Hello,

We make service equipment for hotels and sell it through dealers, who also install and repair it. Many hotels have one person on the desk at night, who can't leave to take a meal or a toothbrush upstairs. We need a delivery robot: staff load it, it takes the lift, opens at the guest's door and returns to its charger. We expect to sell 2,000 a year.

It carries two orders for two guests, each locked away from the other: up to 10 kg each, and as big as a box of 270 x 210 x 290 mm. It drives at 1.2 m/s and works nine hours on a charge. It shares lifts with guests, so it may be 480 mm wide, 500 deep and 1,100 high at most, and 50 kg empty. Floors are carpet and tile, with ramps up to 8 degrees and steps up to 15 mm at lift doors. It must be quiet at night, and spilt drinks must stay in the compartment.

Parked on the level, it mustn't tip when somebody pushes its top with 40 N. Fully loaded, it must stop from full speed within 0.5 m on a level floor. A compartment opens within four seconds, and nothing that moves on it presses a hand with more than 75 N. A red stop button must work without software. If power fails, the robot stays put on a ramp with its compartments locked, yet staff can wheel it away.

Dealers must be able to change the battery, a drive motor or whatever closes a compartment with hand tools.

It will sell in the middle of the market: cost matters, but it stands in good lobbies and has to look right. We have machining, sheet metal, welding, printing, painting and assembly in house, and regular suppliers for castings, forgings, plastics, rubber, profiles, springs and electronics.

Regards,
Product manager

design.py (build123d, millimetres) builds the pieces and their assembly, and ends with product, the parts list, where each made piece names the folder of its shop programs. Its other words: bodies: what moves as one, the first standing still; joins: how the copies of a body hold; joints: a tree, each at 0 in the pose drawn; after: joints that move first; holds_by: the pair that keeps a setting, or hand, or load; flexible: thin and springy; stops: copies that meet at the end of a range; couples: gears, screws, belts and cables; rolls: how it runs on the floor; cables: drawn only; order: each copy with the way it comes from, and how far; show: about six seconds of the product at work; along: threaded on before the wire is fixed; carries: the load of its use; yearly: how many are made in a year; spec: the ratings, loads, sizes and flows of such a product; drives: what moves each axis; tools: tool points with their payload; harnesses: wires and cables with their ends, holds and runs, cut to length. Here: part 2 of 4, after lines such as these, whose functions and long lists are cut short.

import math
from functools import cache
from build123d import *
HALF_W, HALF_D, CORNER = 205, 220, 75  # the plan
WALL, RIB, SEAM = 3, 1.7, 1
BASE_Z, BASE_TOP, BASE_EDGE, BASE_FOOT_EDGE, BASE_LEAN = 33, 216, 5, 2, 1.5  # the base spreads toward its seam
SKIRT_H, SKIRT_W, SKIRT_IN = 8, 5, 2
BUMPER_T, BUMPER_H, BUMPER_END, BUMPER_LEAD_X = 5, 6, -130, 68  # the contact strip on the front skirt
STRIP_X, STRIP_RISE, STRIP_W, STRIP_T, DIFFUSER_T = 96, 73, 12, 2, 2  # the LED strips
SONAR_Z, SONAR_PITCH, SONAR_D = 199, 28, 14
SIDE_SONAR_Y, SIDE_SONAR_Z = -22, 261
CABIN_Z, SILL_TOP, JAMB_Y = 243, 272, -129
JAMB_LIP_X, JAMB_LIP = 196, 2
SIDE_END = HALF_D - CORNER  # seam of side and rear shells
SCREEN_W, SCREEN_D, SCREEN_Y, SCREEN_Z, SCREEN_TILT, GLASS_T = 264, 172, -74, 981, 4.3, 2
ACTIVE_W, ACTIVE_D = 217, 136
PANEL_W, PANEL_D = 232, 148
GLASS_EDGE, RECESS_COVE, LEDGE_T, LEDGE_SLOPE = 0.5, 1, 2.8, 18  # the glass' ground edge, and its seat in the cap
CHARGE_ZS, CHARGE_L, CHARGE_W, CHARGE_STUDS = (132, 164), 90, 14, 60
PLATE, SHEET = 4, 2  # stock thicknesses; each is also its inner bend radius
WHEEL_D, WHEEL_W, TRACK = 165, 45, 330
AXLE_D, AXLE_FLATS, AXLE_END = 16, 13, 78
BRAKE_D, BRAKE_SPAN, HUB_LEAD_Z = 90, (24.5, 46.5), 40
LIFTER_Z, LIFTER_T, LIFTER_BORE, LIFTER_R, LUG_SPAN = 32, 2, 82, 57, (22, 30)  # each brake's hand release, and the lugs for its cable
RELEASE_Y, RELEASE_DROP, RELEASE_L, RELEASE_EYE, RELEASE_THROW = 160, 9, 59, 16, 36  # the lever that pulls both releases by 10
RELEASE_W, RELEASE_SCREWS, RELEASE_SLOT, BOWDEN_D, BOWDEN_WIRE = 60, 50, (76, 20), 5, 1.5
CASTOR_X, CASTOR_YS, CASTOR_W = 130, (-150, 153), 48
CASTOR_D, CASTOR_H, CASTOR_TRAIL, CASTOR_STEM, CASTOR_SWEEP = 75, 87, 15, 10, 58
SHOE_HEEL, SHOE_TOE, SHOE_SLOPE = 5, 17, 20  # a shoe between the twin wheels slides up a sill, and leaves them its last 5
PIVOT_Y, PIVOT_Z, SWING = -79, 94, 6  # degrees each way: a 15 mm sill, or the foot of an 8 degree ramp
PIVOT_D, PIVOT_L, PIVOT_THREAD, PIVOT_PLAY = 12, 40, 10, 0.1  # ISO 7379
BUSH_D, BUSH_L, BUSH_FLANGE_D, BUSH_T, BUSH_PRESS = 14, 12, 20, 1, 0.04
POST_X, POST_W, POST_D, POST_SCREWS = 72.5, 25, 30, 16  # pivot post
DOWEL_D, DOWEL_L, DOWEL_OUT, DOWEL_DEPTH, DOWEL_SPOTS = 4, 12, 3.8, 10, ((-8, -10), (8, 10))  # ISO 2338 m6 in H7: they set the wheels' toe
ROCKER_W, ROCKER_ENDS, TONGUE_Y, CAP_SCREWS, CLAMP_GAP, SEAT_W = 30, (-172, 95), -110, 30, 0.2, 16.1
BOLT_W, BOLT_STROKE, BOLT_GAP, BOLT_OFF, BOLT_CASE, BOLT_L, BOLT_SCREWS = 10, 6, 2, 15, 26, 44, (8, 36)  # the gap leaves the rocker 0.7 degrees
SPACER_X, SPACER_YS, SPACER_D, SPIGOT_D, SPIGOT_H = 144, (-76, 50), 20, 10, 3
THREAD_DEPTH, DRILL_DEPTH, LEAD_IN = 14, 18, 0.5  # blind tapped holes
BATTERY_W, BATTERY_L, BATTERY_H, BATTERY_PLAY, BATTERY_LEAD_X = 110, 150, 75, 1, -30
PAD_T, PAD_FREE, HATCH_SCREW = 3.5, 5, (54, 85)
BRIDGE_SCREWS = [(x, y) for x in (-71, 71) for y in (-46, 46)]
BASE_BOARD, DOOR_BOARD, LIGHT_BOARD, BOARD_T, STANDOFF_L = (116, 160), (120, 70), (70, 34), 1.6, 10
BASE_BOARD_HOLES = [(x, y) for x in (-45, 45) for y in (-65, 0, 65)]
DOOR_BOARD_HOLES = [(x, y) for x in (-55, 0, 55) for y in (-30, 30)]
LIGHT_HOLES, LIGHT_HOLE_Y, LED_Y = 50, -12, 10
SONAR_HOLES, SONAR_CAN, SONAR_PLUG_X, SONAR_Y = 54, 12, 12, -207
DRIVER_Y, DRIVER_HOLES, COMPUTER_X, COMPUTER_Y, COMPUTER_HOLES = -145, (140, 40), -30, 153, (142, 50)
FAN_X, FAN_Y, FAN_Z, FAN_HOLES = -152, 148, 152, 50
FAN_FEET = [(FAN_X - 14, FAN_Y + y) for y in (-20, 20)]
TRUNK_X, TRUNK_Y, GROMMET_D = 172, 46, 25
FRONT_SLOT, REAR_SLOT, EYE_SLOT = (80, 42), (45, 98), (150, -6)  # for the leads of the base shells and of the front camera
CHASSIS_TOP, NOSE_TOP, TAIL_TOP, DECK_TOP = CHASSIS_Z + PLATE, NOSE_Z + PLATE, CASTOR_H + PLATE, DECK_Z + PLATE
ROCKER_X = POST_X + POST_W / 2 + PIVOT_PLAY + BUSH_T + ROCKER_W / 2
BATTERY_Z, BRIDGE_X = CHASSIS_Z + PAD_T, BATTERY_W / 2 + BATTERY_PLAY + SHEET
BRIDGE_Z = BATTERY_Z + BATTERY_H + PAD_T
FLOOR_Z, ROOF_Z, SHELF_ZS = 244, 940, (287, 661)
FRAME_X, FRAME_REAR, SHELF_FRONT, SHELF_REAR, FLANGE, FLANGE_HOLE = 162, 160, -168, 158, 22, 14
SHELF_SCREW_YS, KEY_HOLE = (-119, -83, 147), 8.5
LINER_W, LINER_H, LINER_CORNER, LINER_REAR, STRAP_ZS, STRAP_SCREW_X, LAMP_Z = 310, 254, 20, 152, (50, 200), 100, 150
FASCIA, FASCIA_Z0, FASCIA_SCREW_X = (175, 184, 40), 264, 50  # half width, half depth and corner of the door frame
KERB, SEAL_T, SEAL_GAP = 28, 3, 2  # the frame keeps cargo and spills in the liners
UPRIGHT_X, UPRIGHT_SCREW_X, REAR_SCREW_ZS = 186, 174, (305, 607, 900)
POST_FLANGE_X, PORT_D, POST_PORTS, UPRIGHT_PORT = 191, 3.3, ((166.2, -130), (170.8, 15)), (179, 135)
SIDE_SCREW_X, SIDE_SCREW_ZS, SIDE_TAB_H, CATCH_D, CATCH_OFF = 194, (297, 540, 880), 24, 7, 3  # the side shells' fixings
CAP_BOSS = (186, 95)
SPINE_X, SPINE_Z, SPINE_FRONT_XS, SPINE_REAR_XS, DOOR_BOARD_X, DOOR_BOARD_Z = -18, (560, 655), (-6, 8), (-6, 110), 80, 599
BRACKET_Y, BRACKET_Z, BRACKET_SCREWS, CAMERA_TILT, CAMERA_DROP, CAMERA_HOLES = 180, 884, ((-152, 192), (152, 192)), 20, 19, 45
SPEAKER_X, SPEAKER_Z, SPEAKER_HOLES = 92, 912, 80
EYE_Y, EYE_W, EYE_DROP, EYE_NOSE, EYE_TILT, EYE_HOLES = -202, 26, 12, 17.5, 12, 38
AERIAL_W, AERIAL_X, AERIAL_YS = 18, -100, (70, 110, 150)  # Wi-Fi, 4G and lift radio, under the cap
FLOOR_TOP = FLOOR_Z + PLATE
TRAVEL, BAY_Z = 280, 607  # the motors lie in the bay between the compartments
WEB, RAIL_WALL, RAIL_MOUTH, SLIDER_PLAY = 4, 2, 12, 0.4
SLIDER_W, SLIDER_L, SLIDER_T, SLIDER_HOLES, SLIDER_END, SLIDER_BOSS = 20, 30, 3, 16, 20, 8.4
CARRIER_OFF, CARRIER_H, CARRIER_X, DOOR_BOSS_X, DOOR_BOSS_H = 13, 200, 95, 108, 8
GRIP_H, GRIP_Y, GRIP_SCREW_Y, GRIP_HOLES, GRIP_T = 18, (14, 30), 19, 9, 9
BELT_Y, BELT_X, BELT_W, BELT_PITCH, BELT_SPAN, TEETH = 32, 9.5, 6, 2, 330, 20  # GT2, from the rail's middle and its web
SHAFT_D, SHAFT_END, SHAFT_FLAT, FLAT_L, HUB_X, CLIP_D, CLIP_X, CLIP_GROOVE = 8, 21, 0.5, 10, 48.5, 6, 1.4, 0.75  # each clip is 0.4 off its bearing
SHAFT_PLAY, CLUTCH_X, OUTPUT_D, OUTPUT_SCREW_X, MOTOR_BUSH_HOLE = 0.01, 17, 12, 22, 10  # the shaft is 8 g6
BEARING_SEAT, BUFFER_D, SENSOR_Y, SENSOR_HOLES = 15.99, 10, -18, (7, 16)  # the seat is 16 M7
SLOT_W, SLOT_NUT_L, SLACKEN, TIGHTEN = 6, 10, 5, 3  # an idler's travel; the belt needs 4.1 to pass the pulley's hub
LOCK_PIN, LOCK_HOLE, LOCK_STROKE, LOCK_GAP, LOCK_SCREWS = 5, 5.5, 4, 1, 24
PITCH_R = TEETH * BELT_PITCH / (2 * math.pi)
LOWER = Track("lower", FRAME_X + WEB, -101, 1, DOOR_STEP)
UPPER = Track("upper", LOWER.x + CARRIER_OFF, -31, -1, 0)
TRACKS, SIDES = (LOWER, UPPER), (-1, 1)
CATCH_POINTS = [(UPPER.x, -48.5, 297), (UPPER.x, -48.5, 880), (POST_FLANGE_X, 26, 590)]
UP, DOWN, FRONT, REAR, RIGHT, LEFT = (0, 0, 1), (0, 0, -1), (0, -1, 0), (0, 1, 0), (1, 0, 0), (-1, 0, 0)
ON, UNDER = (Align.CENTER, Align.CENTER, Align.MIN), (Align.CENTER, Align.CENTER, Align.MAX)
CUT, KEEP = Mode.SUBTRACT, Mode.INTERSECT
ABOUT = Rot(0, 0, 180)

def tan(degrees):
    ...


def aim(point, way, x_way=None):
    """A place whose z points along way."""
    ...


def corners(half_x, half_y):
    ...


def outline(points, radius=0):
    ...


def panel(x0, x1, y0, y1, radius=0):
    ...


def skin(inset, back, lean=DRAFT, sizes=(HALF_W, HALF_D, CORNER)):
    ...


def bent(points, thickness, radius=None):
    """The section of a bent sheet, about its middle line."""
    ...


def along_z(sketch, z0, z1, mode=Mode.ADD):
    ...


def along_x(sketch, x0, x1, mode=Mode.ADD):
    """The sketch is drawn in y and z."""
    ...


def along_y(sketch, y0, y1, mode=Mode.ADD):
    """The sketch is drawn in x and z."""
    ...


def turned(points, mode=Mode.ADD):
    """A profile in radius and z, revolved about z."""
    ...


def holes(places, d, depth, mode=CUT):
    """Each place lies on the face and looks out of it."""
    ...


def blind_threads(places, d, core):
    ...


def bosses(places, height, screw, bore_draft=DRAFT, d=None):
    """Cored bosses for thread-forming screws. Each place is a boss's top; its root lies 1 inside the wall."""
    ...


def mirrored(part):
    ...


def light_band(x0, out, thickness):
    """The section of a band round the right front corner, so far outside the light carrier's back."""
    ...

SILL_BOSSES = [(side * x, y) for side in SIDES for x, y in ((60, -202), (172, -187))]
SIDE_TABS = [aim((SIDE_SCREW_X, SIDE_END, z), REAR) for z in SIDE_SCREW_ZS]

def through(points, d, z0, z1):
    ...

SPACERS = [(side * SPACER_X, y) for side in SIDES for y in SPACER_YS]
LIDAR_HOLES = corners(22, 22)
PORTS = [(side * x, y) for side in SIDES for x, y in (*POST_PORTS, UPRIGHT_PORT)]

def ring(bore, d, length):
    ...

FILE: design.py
@cache
def make_battery_bridge():  # it holds the battery down and carries the base board
    x, y, foot, top = BRIDGE_X - SHEET / 2, BATTERY_L / 2 + BATTERY_PLAY + SHEET / 2, CHASSIS_TOP + SHEET / 2, BRIDGE_Z + SHEET / 2
    with BuildPart() as bridge:
        along_y(bent([(-80, foot), (-x, foot), (-x, top), (x, top), (x, foot), (80, foot)], SHEET), -71, 71)
        along_x(bent([(-y, top - 24), (-y, top), (y, top), (y, top - 24)], SHEET), -20, 20)
        for side in SIDES:  # the feet stop short of the pivot posts
            along_x(panel(side * 56, side * 72, CHASSIS_TOP, CHASSIS_TOP + 8), -80, 80, CUT)
        through(BRIDGE_SCREWS, 4.5, CHASSIS_TOP, CHASSIS_TOP + SHEET)
        through(BASE_BOARD_HOLES, 4.2, BRIDGE_Z, BRIDGE_Z + SHEET)
    return bridge.part


@cache
def make_battery_hatch():
    with BuildPart() as hatch:
        with BuildSketch():
            RectangleRounded(*(2 * (half + 10) for half in HATCH_SCREW), 10)
        extrude(amount=SHEET)
        through(corners(*HATCH_SCREW), 4.5, 0, SHEET)
    return hatch.part


@cache
def make_battery_pad():  # squeezed by 30%
    with BuildPart() as pad:
        with BuildSketch():
            RectangleRounded(76, 116, 6)
        extrude(amount=PAD_FREE)
    return pad.part


@cache
def make_fan_bracket():
    x, z = FAN_X - SHEET / 2, TAIL_TOP + SHEET / 2
    with BuildPart() as bracket:
        along_y(bent([(FAN_X - 22, z), (x, z), (x, FAN_Z + 33)], SHEET), FAN_Y - 33, FAN_Y + 33)
        through(FAN_FEET, 4.5, TAIL_TOP, TAIL_TOP + SHEET)
        holes([aim((FAN_X, FAN_Y, FAN_Z), RIGHT)], 57, SHEET)
        holes([aim((FAN_X, FAN_Y + y, FAN_Z + z), RIGHT) for y, z in corners(FAN_HOLES / 2, FAN_HOLES / 2)], 4.2, SHEET)
    return bracket.part


@cache
def make_charging_bar():
    with BuildPart() as bar:
        with BuildSketch():
            SlotOverall(CHARGE_L, CHARGE_W)
        extrude(amount=SHEET)
        through([(side * CHARGE_STUDS / 2, 0) for side in SIDES], 4, 0, SHEET)
    return bar.part


# ================================================================ Cabin frame

def rail(track):
    """The outline of a door's channel on the post's outer face, from front to rear."""
    x, y, room, depth = track.x, track.y, SLIDER_W / 2 + SLIDER_PLAY, SLIDER_T + 2 * SLIDER_PLAY
    half = [(0, room + RAIL_WALL), (depth + RAIL_WALL, room + RAIL_WALL), (depth + RAIL_WALL, RAIL_MOUTH / 2), (depth, RAIL_MOUTH / 2), (depth, room), (0, room)]
    return [(x + u, y - v) for u, v in half] + [(x + u, y + v) for u, v in reversed(half)]


@cache
def post_section():
    """A stepped web with a channel for each door, two solid beads for the end screws, and a flange for the side shell and the trunk"""
    (fx, fy), (rx, ry), port, inner = *POST_PORTS, 4.2, UPPER.x - WEB
    points = [(FRAME_X, fy - port), (fx + port, fy - port), (fx + port, fy + port), (LOWER.x, fy + port), *rail(LOWER), (LOWER.x, -57), (UPPER.x, -57), *rail(UPPER),
              (UPPER.x, 13), (POST_FLANGE_X, 13), (POST_FLANGE_X, 60), (POST_FLANGE_X - 3, 60), (POST_FLANGE_X - 3, 16), (inner, 16),
              (inner, ry + port), (rx - port, ry + port), (rx - port, ry - port), (inner, ry - port), (inner, -54), (FRAME_X, -54)]
    return outline(points, 0.4)


def port_ends(ports):
    return [at for x, y in ports for at in (aim((x, y, FLOOR_TOP), DOWN), Pos(x, y, ROOF_Z))]


SLOT_L = SLOT_W + SLOT_NUT_L + SLACKEN + TIGHTEN
LOCKS = [aim((WEB - t.x, t.y, t.lock_z), LEFT) for t in TRACKS]  # inside the left post
LOCK_EARS = [at * Pos(0, k * LOCK_SCREWS / 2) for at in LOCKS for k in SIDES]
SENSORS = [aim((t.x, t.y + SENSOR_Y, z), RIGHT, (0, 0, way)) for t in TRACKS for z, way in t.sensors]  # on the right post: shut, open


@cache
def door_post():
    with BuildPart() as post:
        along_z(post_section(), FLOOR_TOP, ROOF_Z)
        blind_threads(port_ends(POST_PORTS), 4, PORT_D)
        web = lambda track, y, z: aim((track.x, y, z), RIGHT)
        holes([web(t, t.belt_y, t.shaft_z) for t in TRACKS], BEARING_SEAT, WEB)
        for track in TRACKS:  # the idlers slide in these slots
            with BuildSketch(Plane.YZ.offset(track.x)):
                with Locations((track.belt_y, track.slot_z)):
                    SlotOverall(SLOT_L, SLOT_W, rotation=90)
            extrude(amount=-WEB, mode=CUT)
        holes([web(t, t.y, z) for t in TRACKS for z in t.stop_zs], 4, WEB)
        holes([web(LOWER, y, z - FLANGE_HOLE) for y in SHELF_SCREW_YS[:2] for z in SHELF_ZS], 4.5, WEB)
        holes([web(UPPER, SIDE_SONAR_Y + k * SONAR_HOLES / 2, SIDE_SONAR_Z) for k in SIDES], 3, WEB)
        holes([web(UPPER, SIDE_SONAR_Y + SONAR_PLUG_X, SIDE_SONAR_Z)], 14, WEB)
        holes([aim(at, RIGHT) for at in CATCH_POINTS], CATCH_D, WEB)
    return post.part


@cache
def make_right_post():
    with BuildPart() as post:
        add(door_post())
        holes([at * Pos(x, 0) for at in SENSORS for x in SENSOR_HOLES], 3, WEB)
        holes([aim((t.x, t.y + SENSOR_Y, BAY_Z), RIGHT) for t in TRACKS], 9, WEB)  # for the end switches' leads
    return post.part


@cache
def make_left_post():
    with BuildPart() as post:
        add(mirrored(door_post()))
        holes([at * Pos(0, 0, WEB) for at in LOCKS], LOCK_HOLE, WEB)
        holes([at * Pos(0, 0, WEB) for at in LOCK_EARS], 3, WEB)
    return post.part


STRAPS = [shelf + z for shelf in SHELF_ZS for z in STRAP_ZS]


@cache
def make_liner_strap():  # it carries a liner's rear wall and braces the uprights
    with BuildPart() as strap:
        with BuildSketch():
            RectangleRounded(2 * (UPRIGHT_SCREW_X + 9), 24, 3)
        extrude(amount=SHEET)
        through([(side * UPRIGHT_SCREW_X, 0) for side in SIDES], 4.5, 0, SHEET)
        through([(side * STRAP_SCREW_X, 0) for side in SIDES], 4.2, 0, SHEET)
    return strap.part


@cache
def upright_section():
    (px, py), port, inner, seat, tip = UPRIGHT_PORT, 4.2, UPRIGHT_X - 3, SIDE_END - WALL, SIDE_SCREW_X + 5
    points = [(FRAME_X, 136), (FRAME_X + WEB, 136), (FRAME_X + WEB, FRAME_REAR - 5), (inner, FRAME_REAR - 5), (inner, py + port), (px - port, py + port), (px - port, py - port),
              (UPRIGHT_X, py - port), (UPRIGHT_X, seat - WEB), (tip, seat - WEB), (tip, seat), (UPRIGHT_X, seat), (UPRIGHT_X, FRAME_REAR), (FRAME_X, FRAME_REAR)]
    return outline(points, 0.6)


@cache
def make_right_upright():
    with BuildPart() as upright:
        along_z(upright_section(), FLOOR_TOP, ROOF_Z)
        blind_threads(port_ends([UPRIGHT_PORT]), 4, PORT_D)
        holes([aim((UPRIGHT_SCREW_X, FRAME_REAR, z), REAR) for z in (*REAR_SCREW_ZS, *STRAPS)], 4, 5)
        holes([aim((FRAME_X, SHELF_SCREW_YS[2], z - FLANGE_HOLE), LEFT) for z in SHELF_ZS], 4.5, WEB)
        holes([aim((UPRIGHT_X, SHELF_SCREW_YS[2], z - FLANGE_HOLE), RIGHT) for z in SHELF_ZS], KEY_HOLE, 3)  # the shelf screws and their key go through here
        holes([at * Pos(0, 0, -WALL) for at in SIDE_TABS], 4, WEB)
    return upright.part


@cache
def make_left_upright():
    return mirrored(make_right_upright())


@cache
def make_cabin_floor():  # also the ceiling of the lidar slits
    with BuildPart() as floor:
        with BuildSketch():
            RectangleRounded(2 * (HALF_W - WALL - 0.6), 2 * (HALF_D - WALL - 0.6), CORNER - WALL - 0.6)
            with Locations(*((side * HALF_W, JAMB_Y - JAMB_LIP / 2) for side in SIDES)):  # these locate the side shells
                RectangleRounded(2 * (HALF_W - JAMB_LIP_X + 1), 6, 1, mode=CUT)
            with Locations((0, -HALF_D)):  # for the front camera's head
                RectangleRounded(EYE_W + 1, 2 * (HALF_D + EYE_Y + 2), 1, mode=CUT)
            with Locations(EYE_SLOT):
                RectangleRounded(12, 40, 4, mode=CUT)
        extrude(amount=PLATE)
        through([(side * EYE_HOLES / 2, EYE_Y) for side in SIDES], 3.4, 0, PLATE)
        through(SPACERS, SPIGOT_D + 0.4, 0, PLATE)
        through(PORTS, 4.5, 0, PLATE)
        through(SILL_BOSSES, 4.2, 0, PLATE)
        through([(TRUNK_X, TRUNK_Y)], GROMMET_D, 0, PLATE)
    return floor.part


@cache
def make_shelf():
    x, z, y0, y1 = FRAME_X - SHEET / 2, -SHEET / 2, SHELF_FRONT + SHEET / 2, SHELF_REAR - SHEET / 2
    with BuildPart() as shelf:
        along_y(bent([(-x, -FLANGE), (-x, z), (x, z), (x, -FLANGE)], SHEET), SHELF_FRONT + 6, SHELF_REAR - 5)
        along_x(bent([(y0, -FLANGE), (y0, z), (y1, z), (y1, -FLANGE)], SHEET), -150, 150)
        holes([aim((side * FRAME_X, y, -FLANGE_HOLE), (side, 0, 0)) for side in SIDES for y in SHELF_SCREW_YS], 5.4, SHEET)
        holes([aim((x, SHELF_FRONT, -FLANGE_HOLE), FRONT) for x in SPINE_FRONT_XS] + [aim((x, SHELF_REAR, -FLANGE_HOLE), REAR) for x in SPINE_REAR_XS], 4.5, SHEET)
        holes([aim((side * FASCIA_SCREW_X, SHELF_FRONT, -FLANGE_HOLE), FRONT) for side in SIDES], 5.4, SHEET)
        through(SPACERS, 19, -SHEET, 0)  # the cabin screws and their key go through here
    return shelf.part


@cache
def make_roof():
    y = SHELF_FRONT + SHEET / 2
    with BuildPart() as roof:
        with BuildSketch() as sheet:
            half = [(178, SHELF_FRONT + 6), (198, -120), (198, 210)]
            add(outline(half + [(-x, y) for x, y in reversed(half)]))
            fillet(sheet.vertices().group_by(Axis.Y)[-1], 68)
            with Locations((0, 210)):  # for the speakers' leads
                Circle(6, mode=CUT)
        extrude(amount=SHEET, dir=UP)
        along_x(bent([(y, FLANGE), (y, SHEET / 2), (y + 20, SHEET / 2)], SHEET), -120, 120)
        holes([aim((side * FASCIA_SCREW_X, SHELF_FRONT, FLANGE_HOLE), FRONT) for side in SIDES], 5.4, SHEET)
        through(PORTS + corners(*CAP_BOSS), 4.5, 0, SHEET)
        through(BRACKET_SCREWS, 5.4, 0, SHEET)
        through([(TRUNK_X, TRUNK_Y)], GROMMET_D, 0, SHEET)
    return roof.part


MOTORS = [aim((SPINE_X, t.belt_y, t.shaft_z), LEFT, FRONT) for t in TRACKS]
MOTOR_HOLES = [(x, y) for x in (-35, 13) for y in (-15, 15)]
DOOR_BOARD_AT = aim((DOOR_BOARD_X, SHELF_REAR - 2 * SHEET + STANDOFF_L, DOOR_BOARD_Z), REAR, LEFT)
SPINE_GROMMET = aim((3, SHELF_REAR - SHEET, BAY_Z), FRONT)
SPINE_SCREWS = [aim((x, y, SHELF_ZS[1] - FLANGE_HOLE), way) for xs, y, way in ((SPINE_FRONT_XS, SHELF_FRONT, FRONT), (SPINE_REAR_XS, SHELF_REAR, REAR)) for x in xs]


@cache
def make_drive_plate():  # under the upper shelf; each motor rides on its shaft and leans on it through rubber bushes
    x, y0, y1 = SPINE_X - SHEET / 2, SHELF_FRONT + 1.5 * SHEET, SHELF_REAR - 1.5 * SHEET
    with BuildPart() as plate:
        along_z(bent([(16, y0), (x, y0), (x, y1), (142, y1)], SHEET), *SPINE_Z)
        holes([at * Pos(0, 0, SHEET) for at in MOTORS], 16, SHEET)
        holes([at * Pos(x, y, SHEET) for at in MOTORS for x, y in MOTOR_HOLES], MOTOR_BUSH_HOLE, SHEET)
        holes([at * Pos(0, 0, -SHEET) for at in SPINE_SCREWS], 5.4, SHEET)
        holes([DOOR_BOARD_AT * Pos(x, y) for x, y in DOOR_BOARD_HOLES], 4.2, STANDOFF_L)
        holes([SPINE_GROMMET * Pos(0, 0, SHEET)], GROMMET_D, SHEET)
    return plate.part


CAMERA = Pos(0, BRACKET_Y - SHEET / 2, BRACKET_Z) * Rot(-CAMERA_TILT, 0, 0) * aim((0, SHEET / 2, -CAMERA_DROP), REAR)
SPEAKERS = [aim((side * SPEAKER_X, BRACKET_Y, SPEAKER_Z), REAR) for side in SIDES]
SPEAKER_EARS = [at * Pos(k * SPEAKER_HOLES / 2, 0) for at in SPEAKERS for k in SIDES]


@cache
def make_camera_bracket():
    y, top, tab = BRACKET_Y - SHEET / 2, ROOF_Z - SHEET / 2, 30
    with BuildPart() as bracket:
        along_x(bent([(BRACKET_SCREWS[0][1] + 8, top), (y, top), (y, BRACKET_Z), (y - tab * tan(CAMERA_TILT), BRACKET_Z - tab)], SHEET), -160, 160)
        for side in SIDES:
            along_y(panel(side * 36, side * 170, BRACKET_Z - 40, BRACKET_Z + 10, 3), FRAME_REAR, HALF_D, CUT)
        through(BRACKET_SCREWS, 4.5, ROOF_Z - SHEET, ROOF_Z)
        holes([CAMERA * Pos(k * CAMERA_HOLES / 2, 0) for k in SIDES], 3.4, SHEET)
        holes(SPEAKER_EARS, 4.2, SHEET)
    return bracket.part


# ================================================================ Door drives

def door_carrier(track):
    """It follows the door round its corner, passes the jamb, and takes two sliders and the belt grip"""
    x, y = track.x + CARRIER_OFF + SHEET / 2, track.front + SHEET / 2
    with BuildPart() as carrier:
        along_z(bent([(CARRIER_X, y), (x, y), (x, track.y + GRIP_Y[1])], SHEET, -y - SHEET / 2 - SIDE_END), track.z0, track.z1)
        along_x(panel(track.y + SLIDER_W / 2, track.y + 50, track.lead - track.way * GRIP_H, track.tail - track.way * 10, 3), x - SHEET, x + SHEET, CUT)
        face = lambda y, z: aim((x + SHEET / 2, y, z), RIGHT)
        holes([face(track.y, z + k * SLIDER_HOLES / 2) for z in track.slider_zs for k in SIDES] + [face(track.y + GRIP_SCREW_Y, BAY_Z + k * GRIP_HOLES / 2) for k in SIDES], 3.3, SHEET)
        holes([aim((DOOR_BOSS_X, track.front, z), FRONT) for z in track.boss_zs], 4.2, SHEET)
    return carrier.part


@cache
def make_lower_right_carrier():
    return door_carrier(LOWER)


@cache
def make_lower_left_carrier():
    return mirrored(make_lower_right_carrier())


@cache
def make_upper_right_carrier():
    return door_carrier(UPPER)


@cache
def make_upper_left_carrier():
    return mirrored(make_upper_right_carrier())


@cache
def make_slider():
    with BuildPart() as slider:
        with BuildSketch(Plane.XY.offset(SLIDER_PLAY)):
            RectangleRounded(SLIDER_W, SLIDER_L, 3)
        extrude(amount=SLIDER_T)
        bosses([Pos(0, k * SLIDER_HOLES / 2, CARRIER_OFF) for k in SIDES], CARRIER_OFF - SLIDER_T - SLIDER_PLAY, 2.9, d=SLIDER_BOSS)
    return slider.part


BELT_BACK, BELT_LAND, BELT_TOOTH = 0.38, 0.26, [(-0.6, 0), (-0.3, 0.7), (0.3, 0.7), (0.6, 0)]


@cache
def make_belt_grip():
    """Nine teeth of the belt lie in its slot, and the carrier closes the slot"""
    line = BELT_Y - PITCH_R
    teeth = [(line + BELT_LAND + 0.08 + depth, k * BELT_PITCH + 1.15 * u) for k in range(-4, 5) for u, depth in BELT_TOOTH]
    with BuildPart() as grip:
        along_z(panel(*GRIP_Y, -GRIP_H / 2, GRIP_H / 2, 1), CARRIER_OFF - GRIP_T, CARRIER_OFF)
        slot = [(teeth[0][0], -GRIP_H), *teeth, (teeth[0][0], GRIP_H), (line - BELT_BACK - 0.08, GRIP_H), (line - BELT_BACK - 0.08, -GRIP_H)]
        along_z(outline(slot), BELT_X - BELT_W / 2 - 0.3, CARRIER_OFF, CUT)
        through([(GRIP_SCREW_Y, k * GRIP_HOLES / 2) for k in SIDES], 2.3, 0, CARRIER_OFF)
    return grip.part


def shaft_flats(track):
    """Middles of the flats for the set screws of both pulleys and of the clutch."""
    end = track.x + SHAFT_END - FLAT_L / 2
    return (-end, HUB_X, end)


def door_shaft(track):
    with BuildPart() as shaft:
        Cylinder((SHAFT_D - SHAFT_PLAY) / 2, 2 * (track.x + SHAFT_END))
        chamfer(shaft.edges().filter_by(GeomType.CIRCLE), LEAD_IN)
        with Locations(*((0, 0, side * (track.x + CLIP_X + CLIP_GROOVE / 2) - CLIP_GROOVE / 2) for side in SIDES)):  # DIN 6799
            add(ring(CLIP_D, SHAFT_D + 2, CLIP_GROOVE), mode=CUT)
        with Locations(*((SHAFT_D - SHAFT_FLAT, 0, z) for z in shaft_flats(track))):
            Box(SHAFT_D, SHAFT_D, FLAT_L, mode=CUT)
    return shaft.part


@cache
def make_lower_shaft():
    return door_shaft(LOWER)


@cache
def make_upper_shaft():
    return door_shaft(UPPER)


# ================================================================ Boards

def bare_board(size, points):
    with BuildPart() as board:
        with BuildSketch():
            RectangleRounded(*size, 2)
        extrude(amount=BOARD_T)
        through(points, 3.2, 0, BOARD_T)
    return board.part


@cache
def make_base_board():
    return bare_board(BASE_BOARD, BASE_BOARD_HOLES)


@cache
def make_door_board():
    return bare_board(DOOR_BOARD, DOOR_BOARD_HOLES)


@cache
def make_light_board():
    return bare_board(LIGHT_BOARD, [(side * LIGHT_HOLES / 2, LIGHT_HOLE_Y) for side in SIDES])


# ================================================================ Bought units

def hexagon(flats):
    with BuildSketch() as sketch:
        RegularPolygon(flats / 2, 6, major_radius=False)
    return sketch.sketch


def block(x0, x1, y0, y1, z0, z1, radius=0, mode=Mode.ADD):
    along_z(panel(x0, x1, y0, y1, radius), z0, z1, mode)


# The hub motor's z points inboard from the tyre's middle
POLES, SLOTS, COVER_SCREWS = 30, 27, 6


@cache
def make_hub_tyre():
    r, w = WHEEL_D / 2, WHEEL_W / 2
    with BuildPart() as tyre:
        turned([(68, -w), (r, -w), (r, w), (68, w)])
        fillet(tyre.edges().filter_by(GeomType.CIRCLE).group_by(SortBy.RADIUS)[-1], 9)
        with Locations((0, 0, -7), (0, 0, 5)):
            add(ring(WHEEL_D - 3, WHEEL_D + 2, 2), mode=CUT)
    return tyre.part


@cache
def make_hub_rim():
    with BuildPart() as shell:
        turned([(0, -21), (68, -21), (68, 17), (60, 17), (60, -17), (18, -17), (18, -8), (14, -8), (14, -16), (11, -16), (11, -17.5), (0, -17.5)])
    return shell.part


@cache
def make_hub_cover():
    with BuildPart() as cover:
        turned([(9, 23), (17.5, 23), (17.5, 13), (22, 13), (22, 17), (68, 17), (68, 20), (26, 20), (22, 24), (9, 24)])
        with PolarLocations(64, COVER_SCREWS):
            with Locations((0, 0, 20)):
                Cylinder(3, 2, align=ON)
    return cover.part


@cache
def make_hub_magnet_ring():
    with BuildPart() as rotor:
        with BuildSketch():
            Circle(60)
            Circle(56.5, mode=CUT)
            with PolarLocations(55.5, POLES):
                Rectangle(3, 10)
        extrude(amount=11, both=True)
    return rotor.part


@cache
def make_hub_stator():
    with BuildPart() as stator:
        with BuildSketch():
            Circle(35)
            with PolarLocations(43, SLOTS):
                Rectangle(18, 4)
            with PolarLocations(52.2, SLOTS):
                Rectangle(2, 10)
            Circle(10, mode=CUT)
        extrude(amount=10, both=True)
        holes([Pos(0, 0, 10), aim((0, 0, -10), DOWN)], 58, 8)
    return stator.part


@cache
def make_hub_winding():
    with BuildPart() as winding:
        with PolarLocations(43.5, SLOTS):
            Box(14, 8, 27)
            Box(14, 4, 20, mode=CUT)
        turned([(36, 11), (38, 11), (38, 13), (36, 13)])
    return winding.part

@cache
def make_hub_axle():
    start = TRACK / 2 - ROCKER_X - ROCKER_W / 2
    with BuildPart() as axle:
        turned([(0, -16), (6, -16), (6, -8), (10, -7), (10, 13), (8.5, 13), (8.5, start), (AXLE_D / 2, start), (AXLE_D / 2, AXLE_END - 1), (AXLE_D / 2 - 1, AXLE_END), (0, AXLE_END)])
        for side in SIDES:
            block(side * AXLE_FLATS / 2, side * AXLE_D, -AXLE_D, AXLE_D, start, AXLE_END, mode=CUT)
    return axle.part


@cache
def make_hub_brake():  # magnet, armature and pressure plate, keyed to the axle; all the motor's leads leave here
    (start, end), r = BRAKE_SPAN, BRAKE_D / 2
    with BuildPart() as brake:
        turned([(16, start), (r, start), (r, end - 1), (r - 1, end), (8.5, end), (8.5, start + 5.7), (39, start + 5.7), (39, start + 2.3), (16, start + 2.3)])
        for side in SIDES:  # a lug each way, for a left or a right wheel
            block(34, LIFTER_R + 5, side * LUG_SPAN[0], side * LUG_SPAN[1], LIFTER_Z - 4, LIFTER_Z + 6)
        add(Pos(0, 0, LIFTER_Z - LIFTER_T / 2 - 0.1) * ring(LIFTER_BORE - 0.1, BRAKE_D + 1, LIFTER_T + 0.2), mode=CUT)
        holes([aim((LIFTER_R, LUG_SPAN[1], LIFTER_Z), REAR)], BOWDEN_WIRE + 1, 2 * LUG_SPAN[1])
    return brake.part


@cache
def make_hub_release():  # turned either way, its ball ramps lift the armature, and the brake's springs turn it back
    with BuildPart() as lifter:
        with BuildSketch(Plane.XY.offset(LIFTER_Z)):
            Circle(BRAKE_D / 2)
            add(panel(0, LIFTER_R + 4, -4, 4, 2))
            Circle(LIFTER_BORE / 2, mode=CUT)
        extrude(amount=LIFTER_T / 2, both=True)
    return lifter.part


RELEASE_ARM, RELEASE_T = 8, 4


@cache
def make_release_housing():  # z = 0 is the plane of its lever and cables
    half = RELEASE_EYE + 7
    apex = -RELEASE_ARM / 2 / math.sin(math.radians(RELEASE_THROW / 2))
    with BuildPart() as housing:
        block(-RELEASE_W / 2, RELEASE_W / 2, -half, half, -6, RELEASE_DROP, 3)
        with BuildSketch():
            Circle(RELEASE_EYE + 3.5)
            add(outline([(0, apex), *((-side * (half - apex) * tan(RELEASE_THROW / 2), half) for side in SIDES)]))
            Circle(4, mode=CUT)
        extrude(amount=RELEASE_T / 2 + 0.1, both=True, mode=CUT)
        holes([aim((side * RELEASE_W / 2, side * RELEASE_EYE, 0), (side, 0, 0)) for side in SIDES], BOWDEN_WIRE + 1, RELEASE_W / 2)
        through([(side * RELEASE_SCREWS / 2, 0) for side in SIDES], 4, 0, RELEASE_DROP)
    return housing.part


@cache
def make_release_lever():  # its paddle stays inside the rear shell's face, clear of the dock
    with BuildPart() as lever:
        with BuildSketch():
            Circle(RELEASE_EYE + 3)
            add(panel(-RELEASE_ARM / 2, RELEASE_ARM / 2, 0, RELEASE_L - 10))
            Circle(4.05, mode=CUT)
        extrude(amount=RELEASE_T / 2, both=True)
        block(-RELEASE_ARM / 2, RELEASE_ARM / 2, RELEASE_L - 20, RELEASE_L, -7, 7, 3)
    return lever.part


BOLT_PLUG, BOLT_GUIDE = (-BOLT_L, 0, 7), 16


@cache
def make_rocker_lock():  # z = 0 is its foot, and its bolt leaves at x = 0
    room = BOLT_W / 2 + 0.05
    with BuildPart() as lock:
        block(-BOLT_L, 0, -BOLT_CASE / 2, BOLT_CASE / 2, 0, BOLT_CASE, 1)
        block(-BOLT_GUIDE - BOLT_STROKE, 0, -room, room, BOLT_OFF - room, BOLT_OFF + room, mode=CUT)
        through([(-x, 0) for x in BOLT_SCREWS], 5, 0, 8)
        with Locations(BOLT_PLUG):
            Box(10, 7.6, 6, mode=CUT)  # JST XH socket
    return lock.part


@cache
def make_rocker_bolt():
    with BuildPart() as bolt:
        block(-BOLT_GUIDE, BOLT_STROKE, -BOLT_W / 2, BOLT_W / 2, BOLT_OFF - BOLT_W / 2, BOLT_OFF + BOLT_W / 2)
        chamfer(bolt.faces().sort_by(Axis.X)[-1].edges(), LEAD_IN)
    return bolt.part


@cache
def make_hub_brake_disc():  # it turns with the cover
    start = BRAKE_SPAN[0]
    with BuildPart() as disc:
        turned([(10, start - 0.5), (15, start - 0.5), (15, start + 2.5), (38, start + 2.5), (38, start + 5.5), (10, start + 5.5)])
    return disc.part


@cache
def make_castor_stem():
    with BuildPart() as stem:
        turned([(0, -31.5), (4, -31.5), (4, -8), (13, -8), (13, -3), (CASTOR_STEM / 2, -3), (CASTOR_STEM / 2, 19), (CASTOR_STEM / 2 - 1, 20), (0, 20)])  # pin, ball race and thread
        along_z(hexagon(24), -3, 0)
    return stem.part


CASTOR_AXLE = Pos(CASTOR_TRAIL, 0, CASTOR_D / 2 - CASTOR_H)


@cache
def make_castor_hood():
    heel = math.sqrt(SHOE_HEEL * (CASTOR_D - SHOE_HEEL))
    toe = heel + (SHOE_TOE - SHOE_HEEL) / tan(SHOE_SLOPE)
    with BuildPart() as hood:
        with BuildSketch(Plane.XZ):
            with Locations((CASTOR_TRAIL, CASTOR_D / 2 - CASTOR_H)):
                Circle(CASTOR_D / 2 - 3)
            with Locations((CASTOR_TRAIL, -CASTOR_H)):
                add(outline([(0, CASTOR_D - 10), (-toe, SHOE_TOE + 8), (-toe, SHOE_TOE), (-heel, SHOE_HEEL), (0, SHOE_HEEL)], 2))
        extrude(amount=7.5, both=True)
        with Locations((0, 0, -8.2)):
            Cylinder(7.2, 27, align=UNDER)
            Cylinder(13, 2, align=UNDER)
        with Locations(CASTOR_AXLE * Rot(90, 0, 0)):
            Cylinder(3, CASTOR_W - 8)
        holes([Pos()], 8.2, 31.7)
    return hood.part


@cache
def make_castor_wheel():
    r, w = CASTOR_D / 2, CASTOR_W / 2
    with BuildPart() as wheel:
        turned([(3.1, 7.8), (r, 7.8), (r, w), (r - 8, w), (r - 8, w - 1.5), (6, w - 1.5), (6, w), (0, w), (0, w - 3.9), (3.1, w - 3.9)])
        fillet(wheel.edges().filter_by(GeomType.CIRCLE).group_by(SortBy.RADIUS)[-1], 4)
    return wheel.part


@cache
def make_door_motor():  # 58 x 40 worm gearbox, motor and encoder cap
    with BuildPart() as motor:
        block(-40, 18, -20, 20, -33, 0, 3)
        holes([aim((-40, 0, -16.5), RIGHT)], 31.5, 52, Mode.ADD)
        holes([aim((-92, 0, -16.5), RIGHT)], 28, 12, Mode.ADD)
        block(-104, -99, -7, 7, -19, -14, mode=CUT)  # JST PH socket
        holes([Pos()], 12.1, 33)
        holes([Pos(x, y) for x, y in MOTOR_HOLES], 4, 10)
    return motor.part


@cache
def make_motor_output():  # hollow; the door's shaft is free to turn in it
    bore, r, end = SHAFT_D / 2 + 0.015, OUTPUT_D / 2, SPINE_X - OUTPUT_SCREW_X - FLAT_L / 2
    with BuildPart() as sleeve:
        turned([(bore, 1.2), (7, 1.2), (7, 0.2), (r, 0.2), (r, -33.2), (7, -33.2), (7, -34.2), (r, -34.2), (r, end), (bore + LEAD_IN, end), (bore, end + LEAD_IN)])
        block(r - SHAFT_FLAT, r, -r, r, end, end + FLAT_L, mode=CUT)
    return sleeve.part


CLUTCH_SCREWS = (OUTPUT_SCREW_X - CLUTCH_X, HUB_X - CLUTCH_X)


@cache
def make_clutch_housing():  # on the motor's output
    with BuildPart() as housing:
        turned([(OUTPUT_D / 2 + 0.01, 0), (11, 0), (11, 9), (13, 9), (13, 27), (8.05, 27), (8.05, FLAT_L), (OUTPUT_D / 2 + 0.01, FLAT_L)])
        holes([aim((11, 0, CLUTCH_SCREWS[0]), RIGHT)], 4, 6)
    return housing.part


@cache
def make_clutch_hub():  # on the door's shaft
    with BuildPart() as hub:
        turned([(SHAFT_D / 2, FLAT_L), (8, FLAT_L), (8, 27.2), (9, 27.2), (9, 36), (SHAFT_D / 2 + 1, 36), (SHAFT_D / 2, 35)])
        holes([aim((9, 0, CLUTCH_SCREWS[1]), RIGHT)], 4, 6)
    return hub.part


@cache
def make_motor_bush():
    with BuildPart() as bush:
        turned([(2.5, 0), (4.5, 0), (4.5, SHEET), (6.5, SHEET), (6.5, 6.4), (2.5, 6.4)])
    return bush.part


LOCK_PLUG = (8, 0, -23)


@cache
def make_door_lock():
    with BuildPart() as lock:
        block(-8, 8, -LOCK_SCREWS / 2 - 4, LOCK_SCREWS / 2 + 4, -2, 0, 3)
        block(-8, 8, -7, 7, -30, -2, 1)
        block(3, 8, -2.4, 2.4, LOCK_PLUG[2] - 3, LOCK_PLUG[2] + 3, mode=CUT)  # JST PH socket
        through([(0, k * LOCK_SCREWS / 2) for k in SIDES], 3.2, -2, 0)
        holes([Pos()], LOCK_PIN + 0.1, 14 + LOCK_STROKE)
    return lock.part


@cache
def make_lock_pin():  # its spring throws it into the slider's channel; the coil holds it back only while the door is open
    with BuildPart() as pin:
        holes([Pos(0, 0, WEB + LOCK_STROKE - SLIDER_PLAY)], LOCK_PIN, 14 + WEB + LOCK_STROKE - SLIDER_PLAY, Mode.ADD)
    return pin.part


def toothed_wheel(bore, flange_d, width):
    """Twenty GT2 teeth between two flanges, about z = 0."""
    with BuildSketch() as teeth:
        Circle(PITCH_R - BELT_LAND)
        with PolarLocations(PITCH_R - BELT_LAND, TEETH):
            Polygon((0.3, 0.75), (-0.78, 0.42), (-0.78, -0.42), (0.3, -0.75), align=None, mode=CUT)
    with BuildPart() as wheel:
        along_z(teeth.sketch, -3.5, 3.5)
        holes([Pos(0, 0, width / 2), aim((0, 0, -width / 2), DOWN)], flange_d, width / 2 - 3.5, Mode.ADD)
        holes([Pos(0, 0, width / 2)], bore, width)
    return wheel.part


PULLEY_SCREW_Z = 8


@cache
def make_pulley():
    with BuildPart() as pulley:
        add(toothed_wheel(SHAFT_D, 16, 9))
        add(Pos(0, 0, 4.5) * ring(SHAFT_D, 16, 7))
        holes([aim((8, 0, PULLEY_SCREW_Z), RIGHT), aim((0, 8, PULLEY_SCREW_Z), REAR)], 3, 5)
    return pulley.part


@cache
def make_idler():
    return toothed_wheel(7.1, 18, 8.4)


@cache
def make_belt():
    """Its pulleys lie at the origin and at x = BELT_SPAN."""
    half = BELT_SPAN + math.pi * PITCH_R

    def point(s, r):
        back, s = divmod(s % (2 * half), half)
        turn = max(s - BELT_SPAN, 0) / PITCH_R
        x, y = min(s, BELT_SPAN) + r * math.sin(turn), r * math.cos(turn)
        return (BELT_SPAN - x, -y, 0) if back else (x, y, 0)

    inside = [point(k * BELT_PITCH + u, PITCH_R - BELT_LAND - depth) for k in range(round(2 * half / BELT_PITCH)) for u, depth in BELT_TOOTH]
    with BuildSketch() as loop:
        with Locations((BELT_SPAN / 2, 0)):
            SlotCenterToCenter(BELT_SPAN, 2 * (PITCH_R + BELT_BACK))
    with BuildPart() as belt:
        extrude(Face(loop.sketch.face().outer_wire(), [Wire.make_polygon(inside)]), BELT_W, dir=UP, clean=False)
    return belt.part


@cache
def make_bearing_outer():  # F688
    with BuildPart() as race:
        turned([(5.55, -3.7), (7, -3.7), (7, -4), (8, -4), (8, 0), (9, 0), (9, 1), (7, 1), (7, 0.7), (5.55, 0.7)])
    return race.part


@cache
def make_buffer():
    with BuildPart() as buffer:
        turned([(0, -4), (2, -4), (2, 0), (BUFFER_D / 2, 0), (BUFFER_D / 2, 8), (0, 8)])
    return buffer.part


@cache
def make_end_switch():  # its sensing spot lies over the origin, 1.5 under the carrier
    with BuildPart() as switch:
        block(-5, 22, -4.8, 4.8, 0, CARRIER_OFF - 1.5, 1)
        block(19, 22, -2.6, 2.6, 0.8, 5.2, mode=CUT)  # JST GH socket
        through([(x, 0) for x in SENSOR_HOLES], 3.2, 0, 6)
        through([(x, 0) for x in SENSOR_HOLES], 6.4, 6, CARRIER_OFF)
    return switch.part


@cache
def make_battery():
    with BuildPart() as pack:
        Box(BATTERY_W, BATTERY_L, BATTERY_H, align=ON)
        fillet(pack.edges(), 4)
    return pack.part


@cache
def make_battery_cushion():  # squeezed by a third, it takes up the pack's play
    with BuildPart() as cushion:
        block(-15, 15, -6, 6, 0, 1.5)
    return cushion.part


def finned_case(pitch, body, height, fins):
    with BuildPart() as case:
        block(-pitch[0] / 2 - 5, pitch[0] / 2 + 5, -body[1] / 2, body[1] / 2, 0, 2, 3)
        block(-body[0] / 2, body[0] / 2, -body[1] / 2, body[1] / 2, 2, height, 2)
        with Locations(*((0, y, height) for y in fins)):
            Box(body[0], 4, 6, align=UNDER, mode=CUT)
        through(corners(pitch[0] / 2, pitch[1] / 2), 4.5, 0, 2)
    return case.part


DRIVER_D, DRIVER_H, DRIVER_ROW = 97, 31, 36
DRIVER_SOCKETS = {"power": (-30, 16, 8.6), "can": (-8, 12, 5)}  # on top: x, width and depth
DRIVER_MOTOR_X, DRIVER_CHANNEL = 53, {"motor": (20, 12), "encoder": (DRIVER_ROW, 16)}  # y and width
COMPUTER_W, COMPUTER_D, SOCKET_MOUTH = 130, 74, 2
COMPUTER_SOCKETS = {"power": (-22, 20, 17.6, 6), "usb": (0, 13, 13, 6), "front usb": (0, 25, 13, 6), "lan": (20, 20, 13.8, 13.4)}  # y, z, width and height


@cache
def make_wheel_driver():
    with BuildPart() as driver:
        add(finned_case(DRIVER_HOLES, (128, DRIVER_D), DRIVER_H, range(-40, 9, 8)))
        for x, width, depth in DRIVER_SOCKETS.values():
            block(x - width / 2, x + width / 2, DRIVER_ROW - depth / 2, DRIVER_ROW + depth / 2, DRIVER_H - 8, DRIVER_H, mode=CUT)
        holes([Pos(DRIVER_SOCKETS["power"][0] + side * 3.6, DRIVER_ROW, DRIVER_H) for side in SIDES], 4, 8, Mode.ADD)  # XT60 pins
        for y, width in DRIVER_CHANNEL.values():
            with Locations(*((side * DRIVER_MOTOR_X, y, DRIVER_H) for side in SIDES)):
                Box(width, 5.8, 12, mode=CUT)
    return driver.part


@cache
def make_computer():
    with BuildPart() as computer:
        add(finned_case(COMPUTER_HOLES, (COMPUTER_W, COMPUTER_D), 38, range(-28, 29, 8)))
        for y, z, width, height in COMPUTER_SOCKETS.values():
            block(COMPUTER_W / 2 - SOCKET_MOUTH, COMPUTER_W / 2, y - width / 2, y + width / 2, z - height / 2, z + height / 2, mode=CUT)
    return computer.part


@cache
def make_lidar():  # it scans 31 above its foot
    with BuildPart() as lidar:
        turned([(0, 0), (49, 0), (49, 15), (47, 17), (38, 18), (37, 24), (35, 25), (34, 38), (32, 40), (0, 40)])
        holes([aim((x, y, 0), DOWN) for x, y in LIDAR_HOLES], 3, 7)
        block(-6.4, 6.4, -3, 3, 0, 5, mode=CUT)  # JST XH socket
    return lidar.part


@cache
def make_sonar():  # z = 0 is its board's face
    with BuildPart() as sonar:
        block(-31, 31, -10, 10, -BOARD_T, 0, 2)
        cans = [Pos(side * SONAR_PITCH / 2, 0, SONAR_CAN) for side in SIDES]
        holes(cans, SONAR_D, SONAR_CAN, Mode.ADD)
        holes(cans, SONAR_D - 3, 1)
        through([(side * SONAR_HOLES / 2, 0) for side in SIDES], 3.2, -BOARD_T, 0)
        block(SONAR_PLUG_X - 2.4, SONAR_PLUG_X + 2.4, -5, 5, -BOARD_T - 6, -BOARD_T)  # JST PH socket
    return sonar.part


@cache
def make_depth_camera():
    with BuildPart() as camera:
        with BuildSketch():
            SlotOverall(90, 25)
        extrude(amount=25)
        holes([Pos(x, 0, 25) for x in (-32, -17, 10, 32)], 9, 1)
        holes([aim((k * CAMERA_HOLES / 2, 0, 0), DOWN) for k in SIDES], 3, 6)
        block(38, 46, -1.7, 1.7, 7.5, 16.5, mode=CUT)  # USB-C socket
    return camera.part


EYE_PLUG = (0, 10, 6)


@cache
def make_front_camera():  # it lies in the sill, and its head reaches under the sill's wall to the face, 5 over the scan
    neck = (-9, CABIN_Z - FLOOR_TOP - 0.5)
    brow, chin = ((EYE_DROP + neck[1]) * tan(EYE_TILT) - EYE_NOSE, neck[1]), (-EYE_NOSE, -EYE_DROP)
    with BuildPart() as camera:
        block(-24, 24, -10, 10, 0, 12, 2)
        along_x(outline([(neck[0], 0), neck, brow, chin, (1, -EYE_DROP), (1, 0)]), -EYE_W / 2, EYE_W / 2)
        holes([aim((x, (brow[0] + chin[0]) / 2, (brow[1] + chin[1]) / 2), (0, -1, tan(EYE_TILT))) for x in (-6, 6)], 5, 0.5)
        holes([aim((side * EYE_HOLES / 2, 0, 0), DOWN) for side in SIDES], 3, 6)
        with Locations(EYE_PLUG):
            Box(9, 14, 3.4, mode=CUT)  # USB-C socket
    return camera.part


@cache
def make_contact_strip():  # it stands 3 proud of the shell
    with BuildPart() as strip:
        along_z(skin(SKIRT_IN - BUMPER_T, BUMPER_END, BASE_LEAN), -BUMPER_H - 0.4, -0.4)
        fillet([edge for face in strip.faces().filter_by(Axis.Z) for edge in face.edges().sort_by(Axis.Y)[:-1]], 2.5)
        along_z(skin(SKIRT_IN, 0, BASE_LEAN), -SKIRT_H, 0, CUT)
    return strip.part


@cache
def make_right_light_strip():  # its back sticks to the carrier, and it shines across the diffuser's channel
    with BuildPart() as strip:
        along_z(light_band(STRIP_X, SHEET, STRIP_T), -STRIP_W / 2, STRIP_W / 2)
    return strip.part


@cache
def make_left_light_strip():
    return mirrored(make_right_light_strip())


@cache
def make_liner_seal():  # on the door frame's back; the liner's rim squeezes it by a third
    rim = lambda grow: panel(-LINER_W / 2 - grow, LINER_W / 2 + grow, WALL - grow, WALL + LINER_H + grow, LINER_CORNER + grow)
    with BuildPart() as seal:
        along_y(rim(4.7), -HALF_D, JAMB_Y)
        along_y(rim(-0.3), -HALF_D, JAMB_Y, CUT)
        along_z(skin(WALL, 0, sizes=FASCIA), -10, LINER_H + 20, KEEP)
        along_z(skin(WALL + SEAL_T, 0, sizes=FASCIA), -10, LINER_H + 20, CUT)
    return seal.part


SPEAKER_PLUG = (0, 15, 8)


@cache
def make_speaker():
    with BuildPart() as speaker:
        block(-SPEAKER_HOLES / 2 - 4, SPEAKER_HOLES / 2 + 4, -5, 5, 0, 2, 3)
        block(-35, 35, -15, 15, 0, 17, 3)
        block(-26, 26, -11, 11, 15, 17, 10, CUT)
        with Locations(SPEAKER_PLUG):
            Box(6, 9, 4.8, mode=CUT)  # JST PH socket
        through([(k * SPEAKER_HOLES / 2, 0) for k in SIDES], 3.3, 0, 2)
    return speaker.part


FAN_T = 15


@cache
def make_fan():
    with BuildPart() as fan:
        block(-30, 30, -30, 30, 0, FAN_T, 4)
        holes([Pos(0, 0, FAN_T)], 57, FAN_T)
        through(corners(FAN_HOLES / 2, FAN_HOLES / 2), 4.3, 0, FAN_T)
        Box(58, 4, 2, align=ON)
        Box(4, 58, 2, align=ON)
        turned([(0, 0), (13, 0), (13, 2), (10, 2), (10, 12), (0, 12)])
    return fan.part


@cache
def make_fan_rotor():
    with BuildPart() as rotor:
        turned([(10.1, 2.5), (13, 2.5), (13, 14), (0, 14), (0, 12.1), (10.1, 12.1)])
        with PolarLocations(19.3, 7):
            with Locations((0, 0, 8.3)):
                Box(15.4, 13, 1, rotation=(45, 0, 0))
    return rotor.part


@cache
def make_screen_bezel():
    with BuildPart() as bezel:
        block(-SCREEN_W / 2, SCREEN_W / 2, -SCREEN_D / 2, SCREEN_D / 2, -GLASS_T, 0, 3)
        chamfer(bezel.edges().group_by(Axis.Z)[0], GLASS_EDGE)
        Box(ACTIVE_W + 2, ACTIVE_D + 2, GLASS_T, align=UNDER, mode=CUT)
    return bezel.part


@cache
def make_screen_panel():
    with BuildPart() as display:
        Box(ACTIVE_W, ACTIVE_D, GLASS_T, align=UNDER)
    return display.part


SCREEN_BACK, SCREEN_ROW = 70, -17
SCREEN_SOCKETS = {"lan": (62, 13.8, 13.4), "power": (38, 7.8, 6), "speakers": (0, 10, 4.8)}  # x, width and height
AERIAL_XS = (-62, -46, -30)


@cache
def make_screen_computer():  # backlight and board in one case
    with BuildPart() as case:
        block(-PANEL_W / 2, PANEL_W / 2, -PANEL_D / 2, PANEL_D / 2, -8, -GLASS_T, 2)
        block(-80, 80, -15, SCREEN_BACK, -26, -8, 3)
        for x, width, height in SCREEN_SOCKETS.values():
            block(x - width / 2, x + width / 2, SCREEN_BACK - SOCKET_MOUTH, SCREEN_BACK, SCREEN_ROW - height / 2, SCREEN_ROW + height / 2, mode=CUT)
    return case.part


@cache
def make_aerial():
    with BuildPart() as aerial:
        block(-AERIAL_W / 2, AERIAL_W / 2, -25, 25, 0, 3, 2)
    return aerial.part


STOP_DEEP, STOP_TRAVEL, STOP_TAB_L, STOP_TABS = 28, 4, 6, corners(4.4, 6.65)


@cache
def make_stop_body():
    with BuildPart() as body:
        turned([(0, 0), (6.6, 0), (6.6, 5), (9, 5), (10, 4), (10, 0), (8, 0), (8, -9.5), (0, -9.5)])
    return body.part


@cache
def make_stop_contacts():  # they clip onto the body behind the nut
    with BuildPart() as contacts:
        block(-10, 10, -10, 10, -15.5, -9.5, 2)
        block(-8.7, 8.7, -8.9, 8.9, -STOP_DEEP, -15.5)
        with Locations(*((x, y, -STOP_DEEP) for x, y in STOP_TABS)):
            Box(2.8, 0.5, STOP_TAB_L, align=UNDER)
    return contacts.part


@cache
def make_stop_head():
    with BuildPart() as head:
        turned([(0, STOP_TRAVEL), (6.5, STOP_TRAVEL), (6.5, 13), (15, 13), (15, 27), (0, 27)])
        fillet(head.edges().group_by(Axis.Z)[-1], 7)
    return head.part


@cache
def make_power_switch():
    with BuildPart() as body:
        turned([(0, -6), (7.1, -6), (7.1, 2), (10, 2), (11, 1), (11, 0), (9.5, 0), (9.5, -14), (8, -14), (8, -26), (0, -26)])
    return body.part


@cache
def make_power_button():
    with BuildPart() as button:
        turned([(0, -4), (7, -4), (7, 2), (0, 2)])
    return button.part


@cache
def make_charging_socket():  # for a 5.5 x 2.5 barrel plug
    with BuildPart() as socket:
        turned([(0, 0), (1.25, 0), (1.25, -8), (2.85, -8), (2.85, 2), (6.9, 2), (6.9, 0), (6, 0), (6, -14), (5, -14), (5, -18), (0, -18)])
    return socket.part


@cache
def make_grommet(sheet):
    r = GROMMET_D / 2
    with BuildPart() as grommet:
        turned([(r - 3, -2), (r + 3, -2), (r + 3, 0), (r, 0), (r, sheet), (r + 3, sheet), (r + 3, sheet + 2), (r - 3, sheet + 2)])
        fillet(grommet.edges().filter_by(GeomType.CIRCLE).group_by(SortBy.RADIUS)[-1], 0.8)
    return grommet.part


MOUNT_H = 4


@cache
def make_tie_mount():  # the cable runs along x
    with BuildPart() as mount:
        block(-9.5, 9.5, -9.5, 9.5, 0, 1.2, 2)
        block(-4, 4, -3, 3, 1.2, MOUNT_H)
        block(-2.4, 2.4, -3, 3, 1.2, MOUNT_H - 1.2, mode=CUT)
    return mount.part


# ================================================================ Fasteners

@cache
def button_screw(d, length):  # ISO 7380
    across, high, key = {3: (5.7, 1.65, 2), 4: (7.6, 2.2, 2.5), 5: (9.5, 2.75, 3), 6: (10.5, 3.3, 4)}[d]
    with BuildPart() as screw:
        turned([(0, -length), (0.38 * d, -length), (d / 2, 0.12 * d - length), (d / 2, 0), (across / 2, 0), (across / 2, 0.15 * high), (0.4 * across, 0.6 * high), (0.21 * across, high), (0, high)])
        along_z(hexagon(key), 0.3 * high, high, CUT)
    return screw.part


@cache
def shoulder_screw(d, length):  # ISO 7379; z = 0 is the shoulder's seat
    thread, reach, neck, across, high, key = {5: (4, 8, 2, 9, 4, 2.5), 12: (10, 16, 3, 18, 8, 6)}[d]
    r, core = (d - 0.02) / 2, 0.39 * thread
    with BuildPart() as screw:
        turned([(0, -reach), (core, -reach), (thread / 2, 0.11 * thread - reach), (thread / 2, -neck), (core, -neck), (core, 0), (r, 0), (r, length),
                (across / 2, length), (across / 2, length + high), (0, length + high)])
        along_z(hexagon(key), length + high / 2, length + high, CUT)
    return screw.part


@cache
def make_pivot_bush():
    r, flange = (BUSH_D + BUSH_PRESS) / 2, BUSH_FLANGE_D / 2
    with BuildPart() as bush:
        turned([(PIVOT_D / 2 + 0.015, BUSH_T - BUSH_L), (r, BUSH_T - BUSH_L), (r, 0), (flange, 0), (flange, BUSH_T), (PIVOT_D / 2 + 0.015, BUSH_T)])
    return bush.part


@cache
def make_ball_stud():  # z = 0 is the catch's panel
    with BuildPart() as body:
        turned([(0, -10.5), (1.2, -10.5), (2.3, -8.8), (2.3, -8.2), (1.85, -7.4), (1.85, CATCH_OFF), (1.75, CATCH_OFF), (1.75, CATCH_OFF + 6), (0.5, CATCH_OFF + 7.5), (0, CATCH_OFF + 7.5)])
        along_z(hexagon(7), 1, CATCH_OFF)
    return body.part


@cache
def make_stud_catch():
    r = CATCH_D / 2 + 0.02
    with BuildPart() as catch:
        turned([(1.9, -7.4), (2.9, -7.4), (r, -WEB), (r, 0), (4.5, 0), (4.5, 1), (3, 1), (2.5, 0), (2.5, -WEB), (1.9, -6.6)])
        with Locations(Pos(0, 0, -1), Pos(0, 0, -1) * Rot(0, 0, 90)):  # four fingers
            Box(2 * CATCH_D, 1, 7, align=UNDER, mode=CUT)
    return catch.part


@cache
def cap_screw(d, length, across=10, key=5):  # ISO 4762
    with BuildPart() as screw:
        turned([(0, -length), (0.38 * d, -length), (d / 2, 0.12 * d - length), (d / 2, 0), (across / 2, 0), (across / 2, d), (0, d)])
        along_z(hexagon(key), d / 2, d, CUT)
    return screw.part


@cache
def tapping_screw(d, length):
    high = 0.83 * d
    with BuildPart() as screw:
        turned([(0, -length), (0.1 * d, -length), (d / 2, 0.8 * d - length), (d / 2, 0), (0.95 * d, 0), (0.95 * d, 0.48 * d), (0.62 * d, high), (0, high)])
        with Locations(Pos(0, 0, high), Pos(0, 0, high) * Rot(0, 0, 90)):
            Box(d, d / 5, high, mode=CUT)
    return screw.part


@cache
def set_screw(d, length):  # ISO 4026
    with BuildPart() as screw:
        turned([(0, -length), (0.38 * d, -length), (d / 2, 0.12 * d - length), (d / 2, 0), (0, 0)])
        along_z(hexagon(d / 2), -1.5, 0, CUT)
    return screw.part


@cache
def nut(d, flats, high):
    with BuildPart() as body:
        along_z(hexagon(flats), 0, high)
        holes([Pos(0, 0, high)], d, high)
    return body.part


@cache
def make_idler_nut():  # its rib lies in the slot, so one key from outside sets the belt
    half = SLOT_NUT_L / 2
    with BuildPart() as body:
        block(-half, half, -half, half, 0, 4.5, 1)
        block(0.1 - SLOT_W / 2, SLOT_W / 2 - 0.1, -half, half, -1, 0)
        through([(0, 0)], 5, -1, 4.5)
    return body.part


@cache
def make_castor_nut():  # DIN 6923
    with BuildPart() as body:
        add(nut(CASTOR_STEM, 15, 10))
        turned([(CASTOR_STEM / 2, 0), (10.9, 0), (10.9, 1.5), (CASTOR_STEM / 2, 3.5)])
    return body.part


@cache
def clinch_nut(d):
    shank, across, high = {3: (4.2, 6.3, 1.5), 4: (5.4, 7.9, 2)}[d]
    with BuildPart() as body:
        turned([(d / 2, -0.9), (shank / 2, -0.9), (shank / 2, 0), (across / 2, 0), (across / 2, high), (d / 2, high)])
    return body.part


@cache
def stud(d, length):
    with BuildPart() as body:
        Cylinder(d / 2, length, align=ON)
    return body.part


@cache
def make_post_dowel():
    with BuildPart() as body:
        Cylinder(DOWEL_D / 2, DOWEL_L, align=ON)
        chamfer(body.edges().filter_by(GeomType.CIRCLE), 0.4)
    return body.part


@cache
def make_sonar_standoff():
    with BuildPart() as body:
        along_z(hexagon(5.5), 0, SONAR_CAN)
        holes([Pos(0, 0, SONAR_CAN)], 3, 7)
        Cylinder(1.5, 6, align=UNDER)
    return body.part


@cache
def make_e_clip():  # DIN 6799
    with BuildPart() as clip:
        add(ring(CLIP_D, 12, 0.7))
        block(0, 7, -2.6, 2.6, 0, 0.7, mode=CUT)
    return clip.part


# ================================================================ Places

def at_points(points, z, way=UP):
    return [aim((x, y, z), way) for x, y in points]


def on_track(track, side, out, y, z, x_way=REAR):
    """A place on a post: out from the track's web, y behind its rail's middle."""
    return aim((side * (track.x + out), track.y + y, z), (side, 0, 0), x_way)


def up(places, z):
    return [at * Pos(0, 0, z) for at in places]


def under(places, z):
    return [at * aim((0, 0, -z), DOWN) for at in places]


EDGES = [(track, side) for track in TRACKS for side in SIDES]  # lower left, lower right, upper left, upper right
HUBS = [aim((side * TRACK / 2, 0, WHEEL_D / 2), (-side, 0, 0), UP) for side in SIDES]
HANDED = (ABOUT, Rot())  # left, right
PIVOT_POSTS = [Pos(side * POST_X, PIVOT_Y) * turn for side, turn in zip(SIDES, HANDED)]
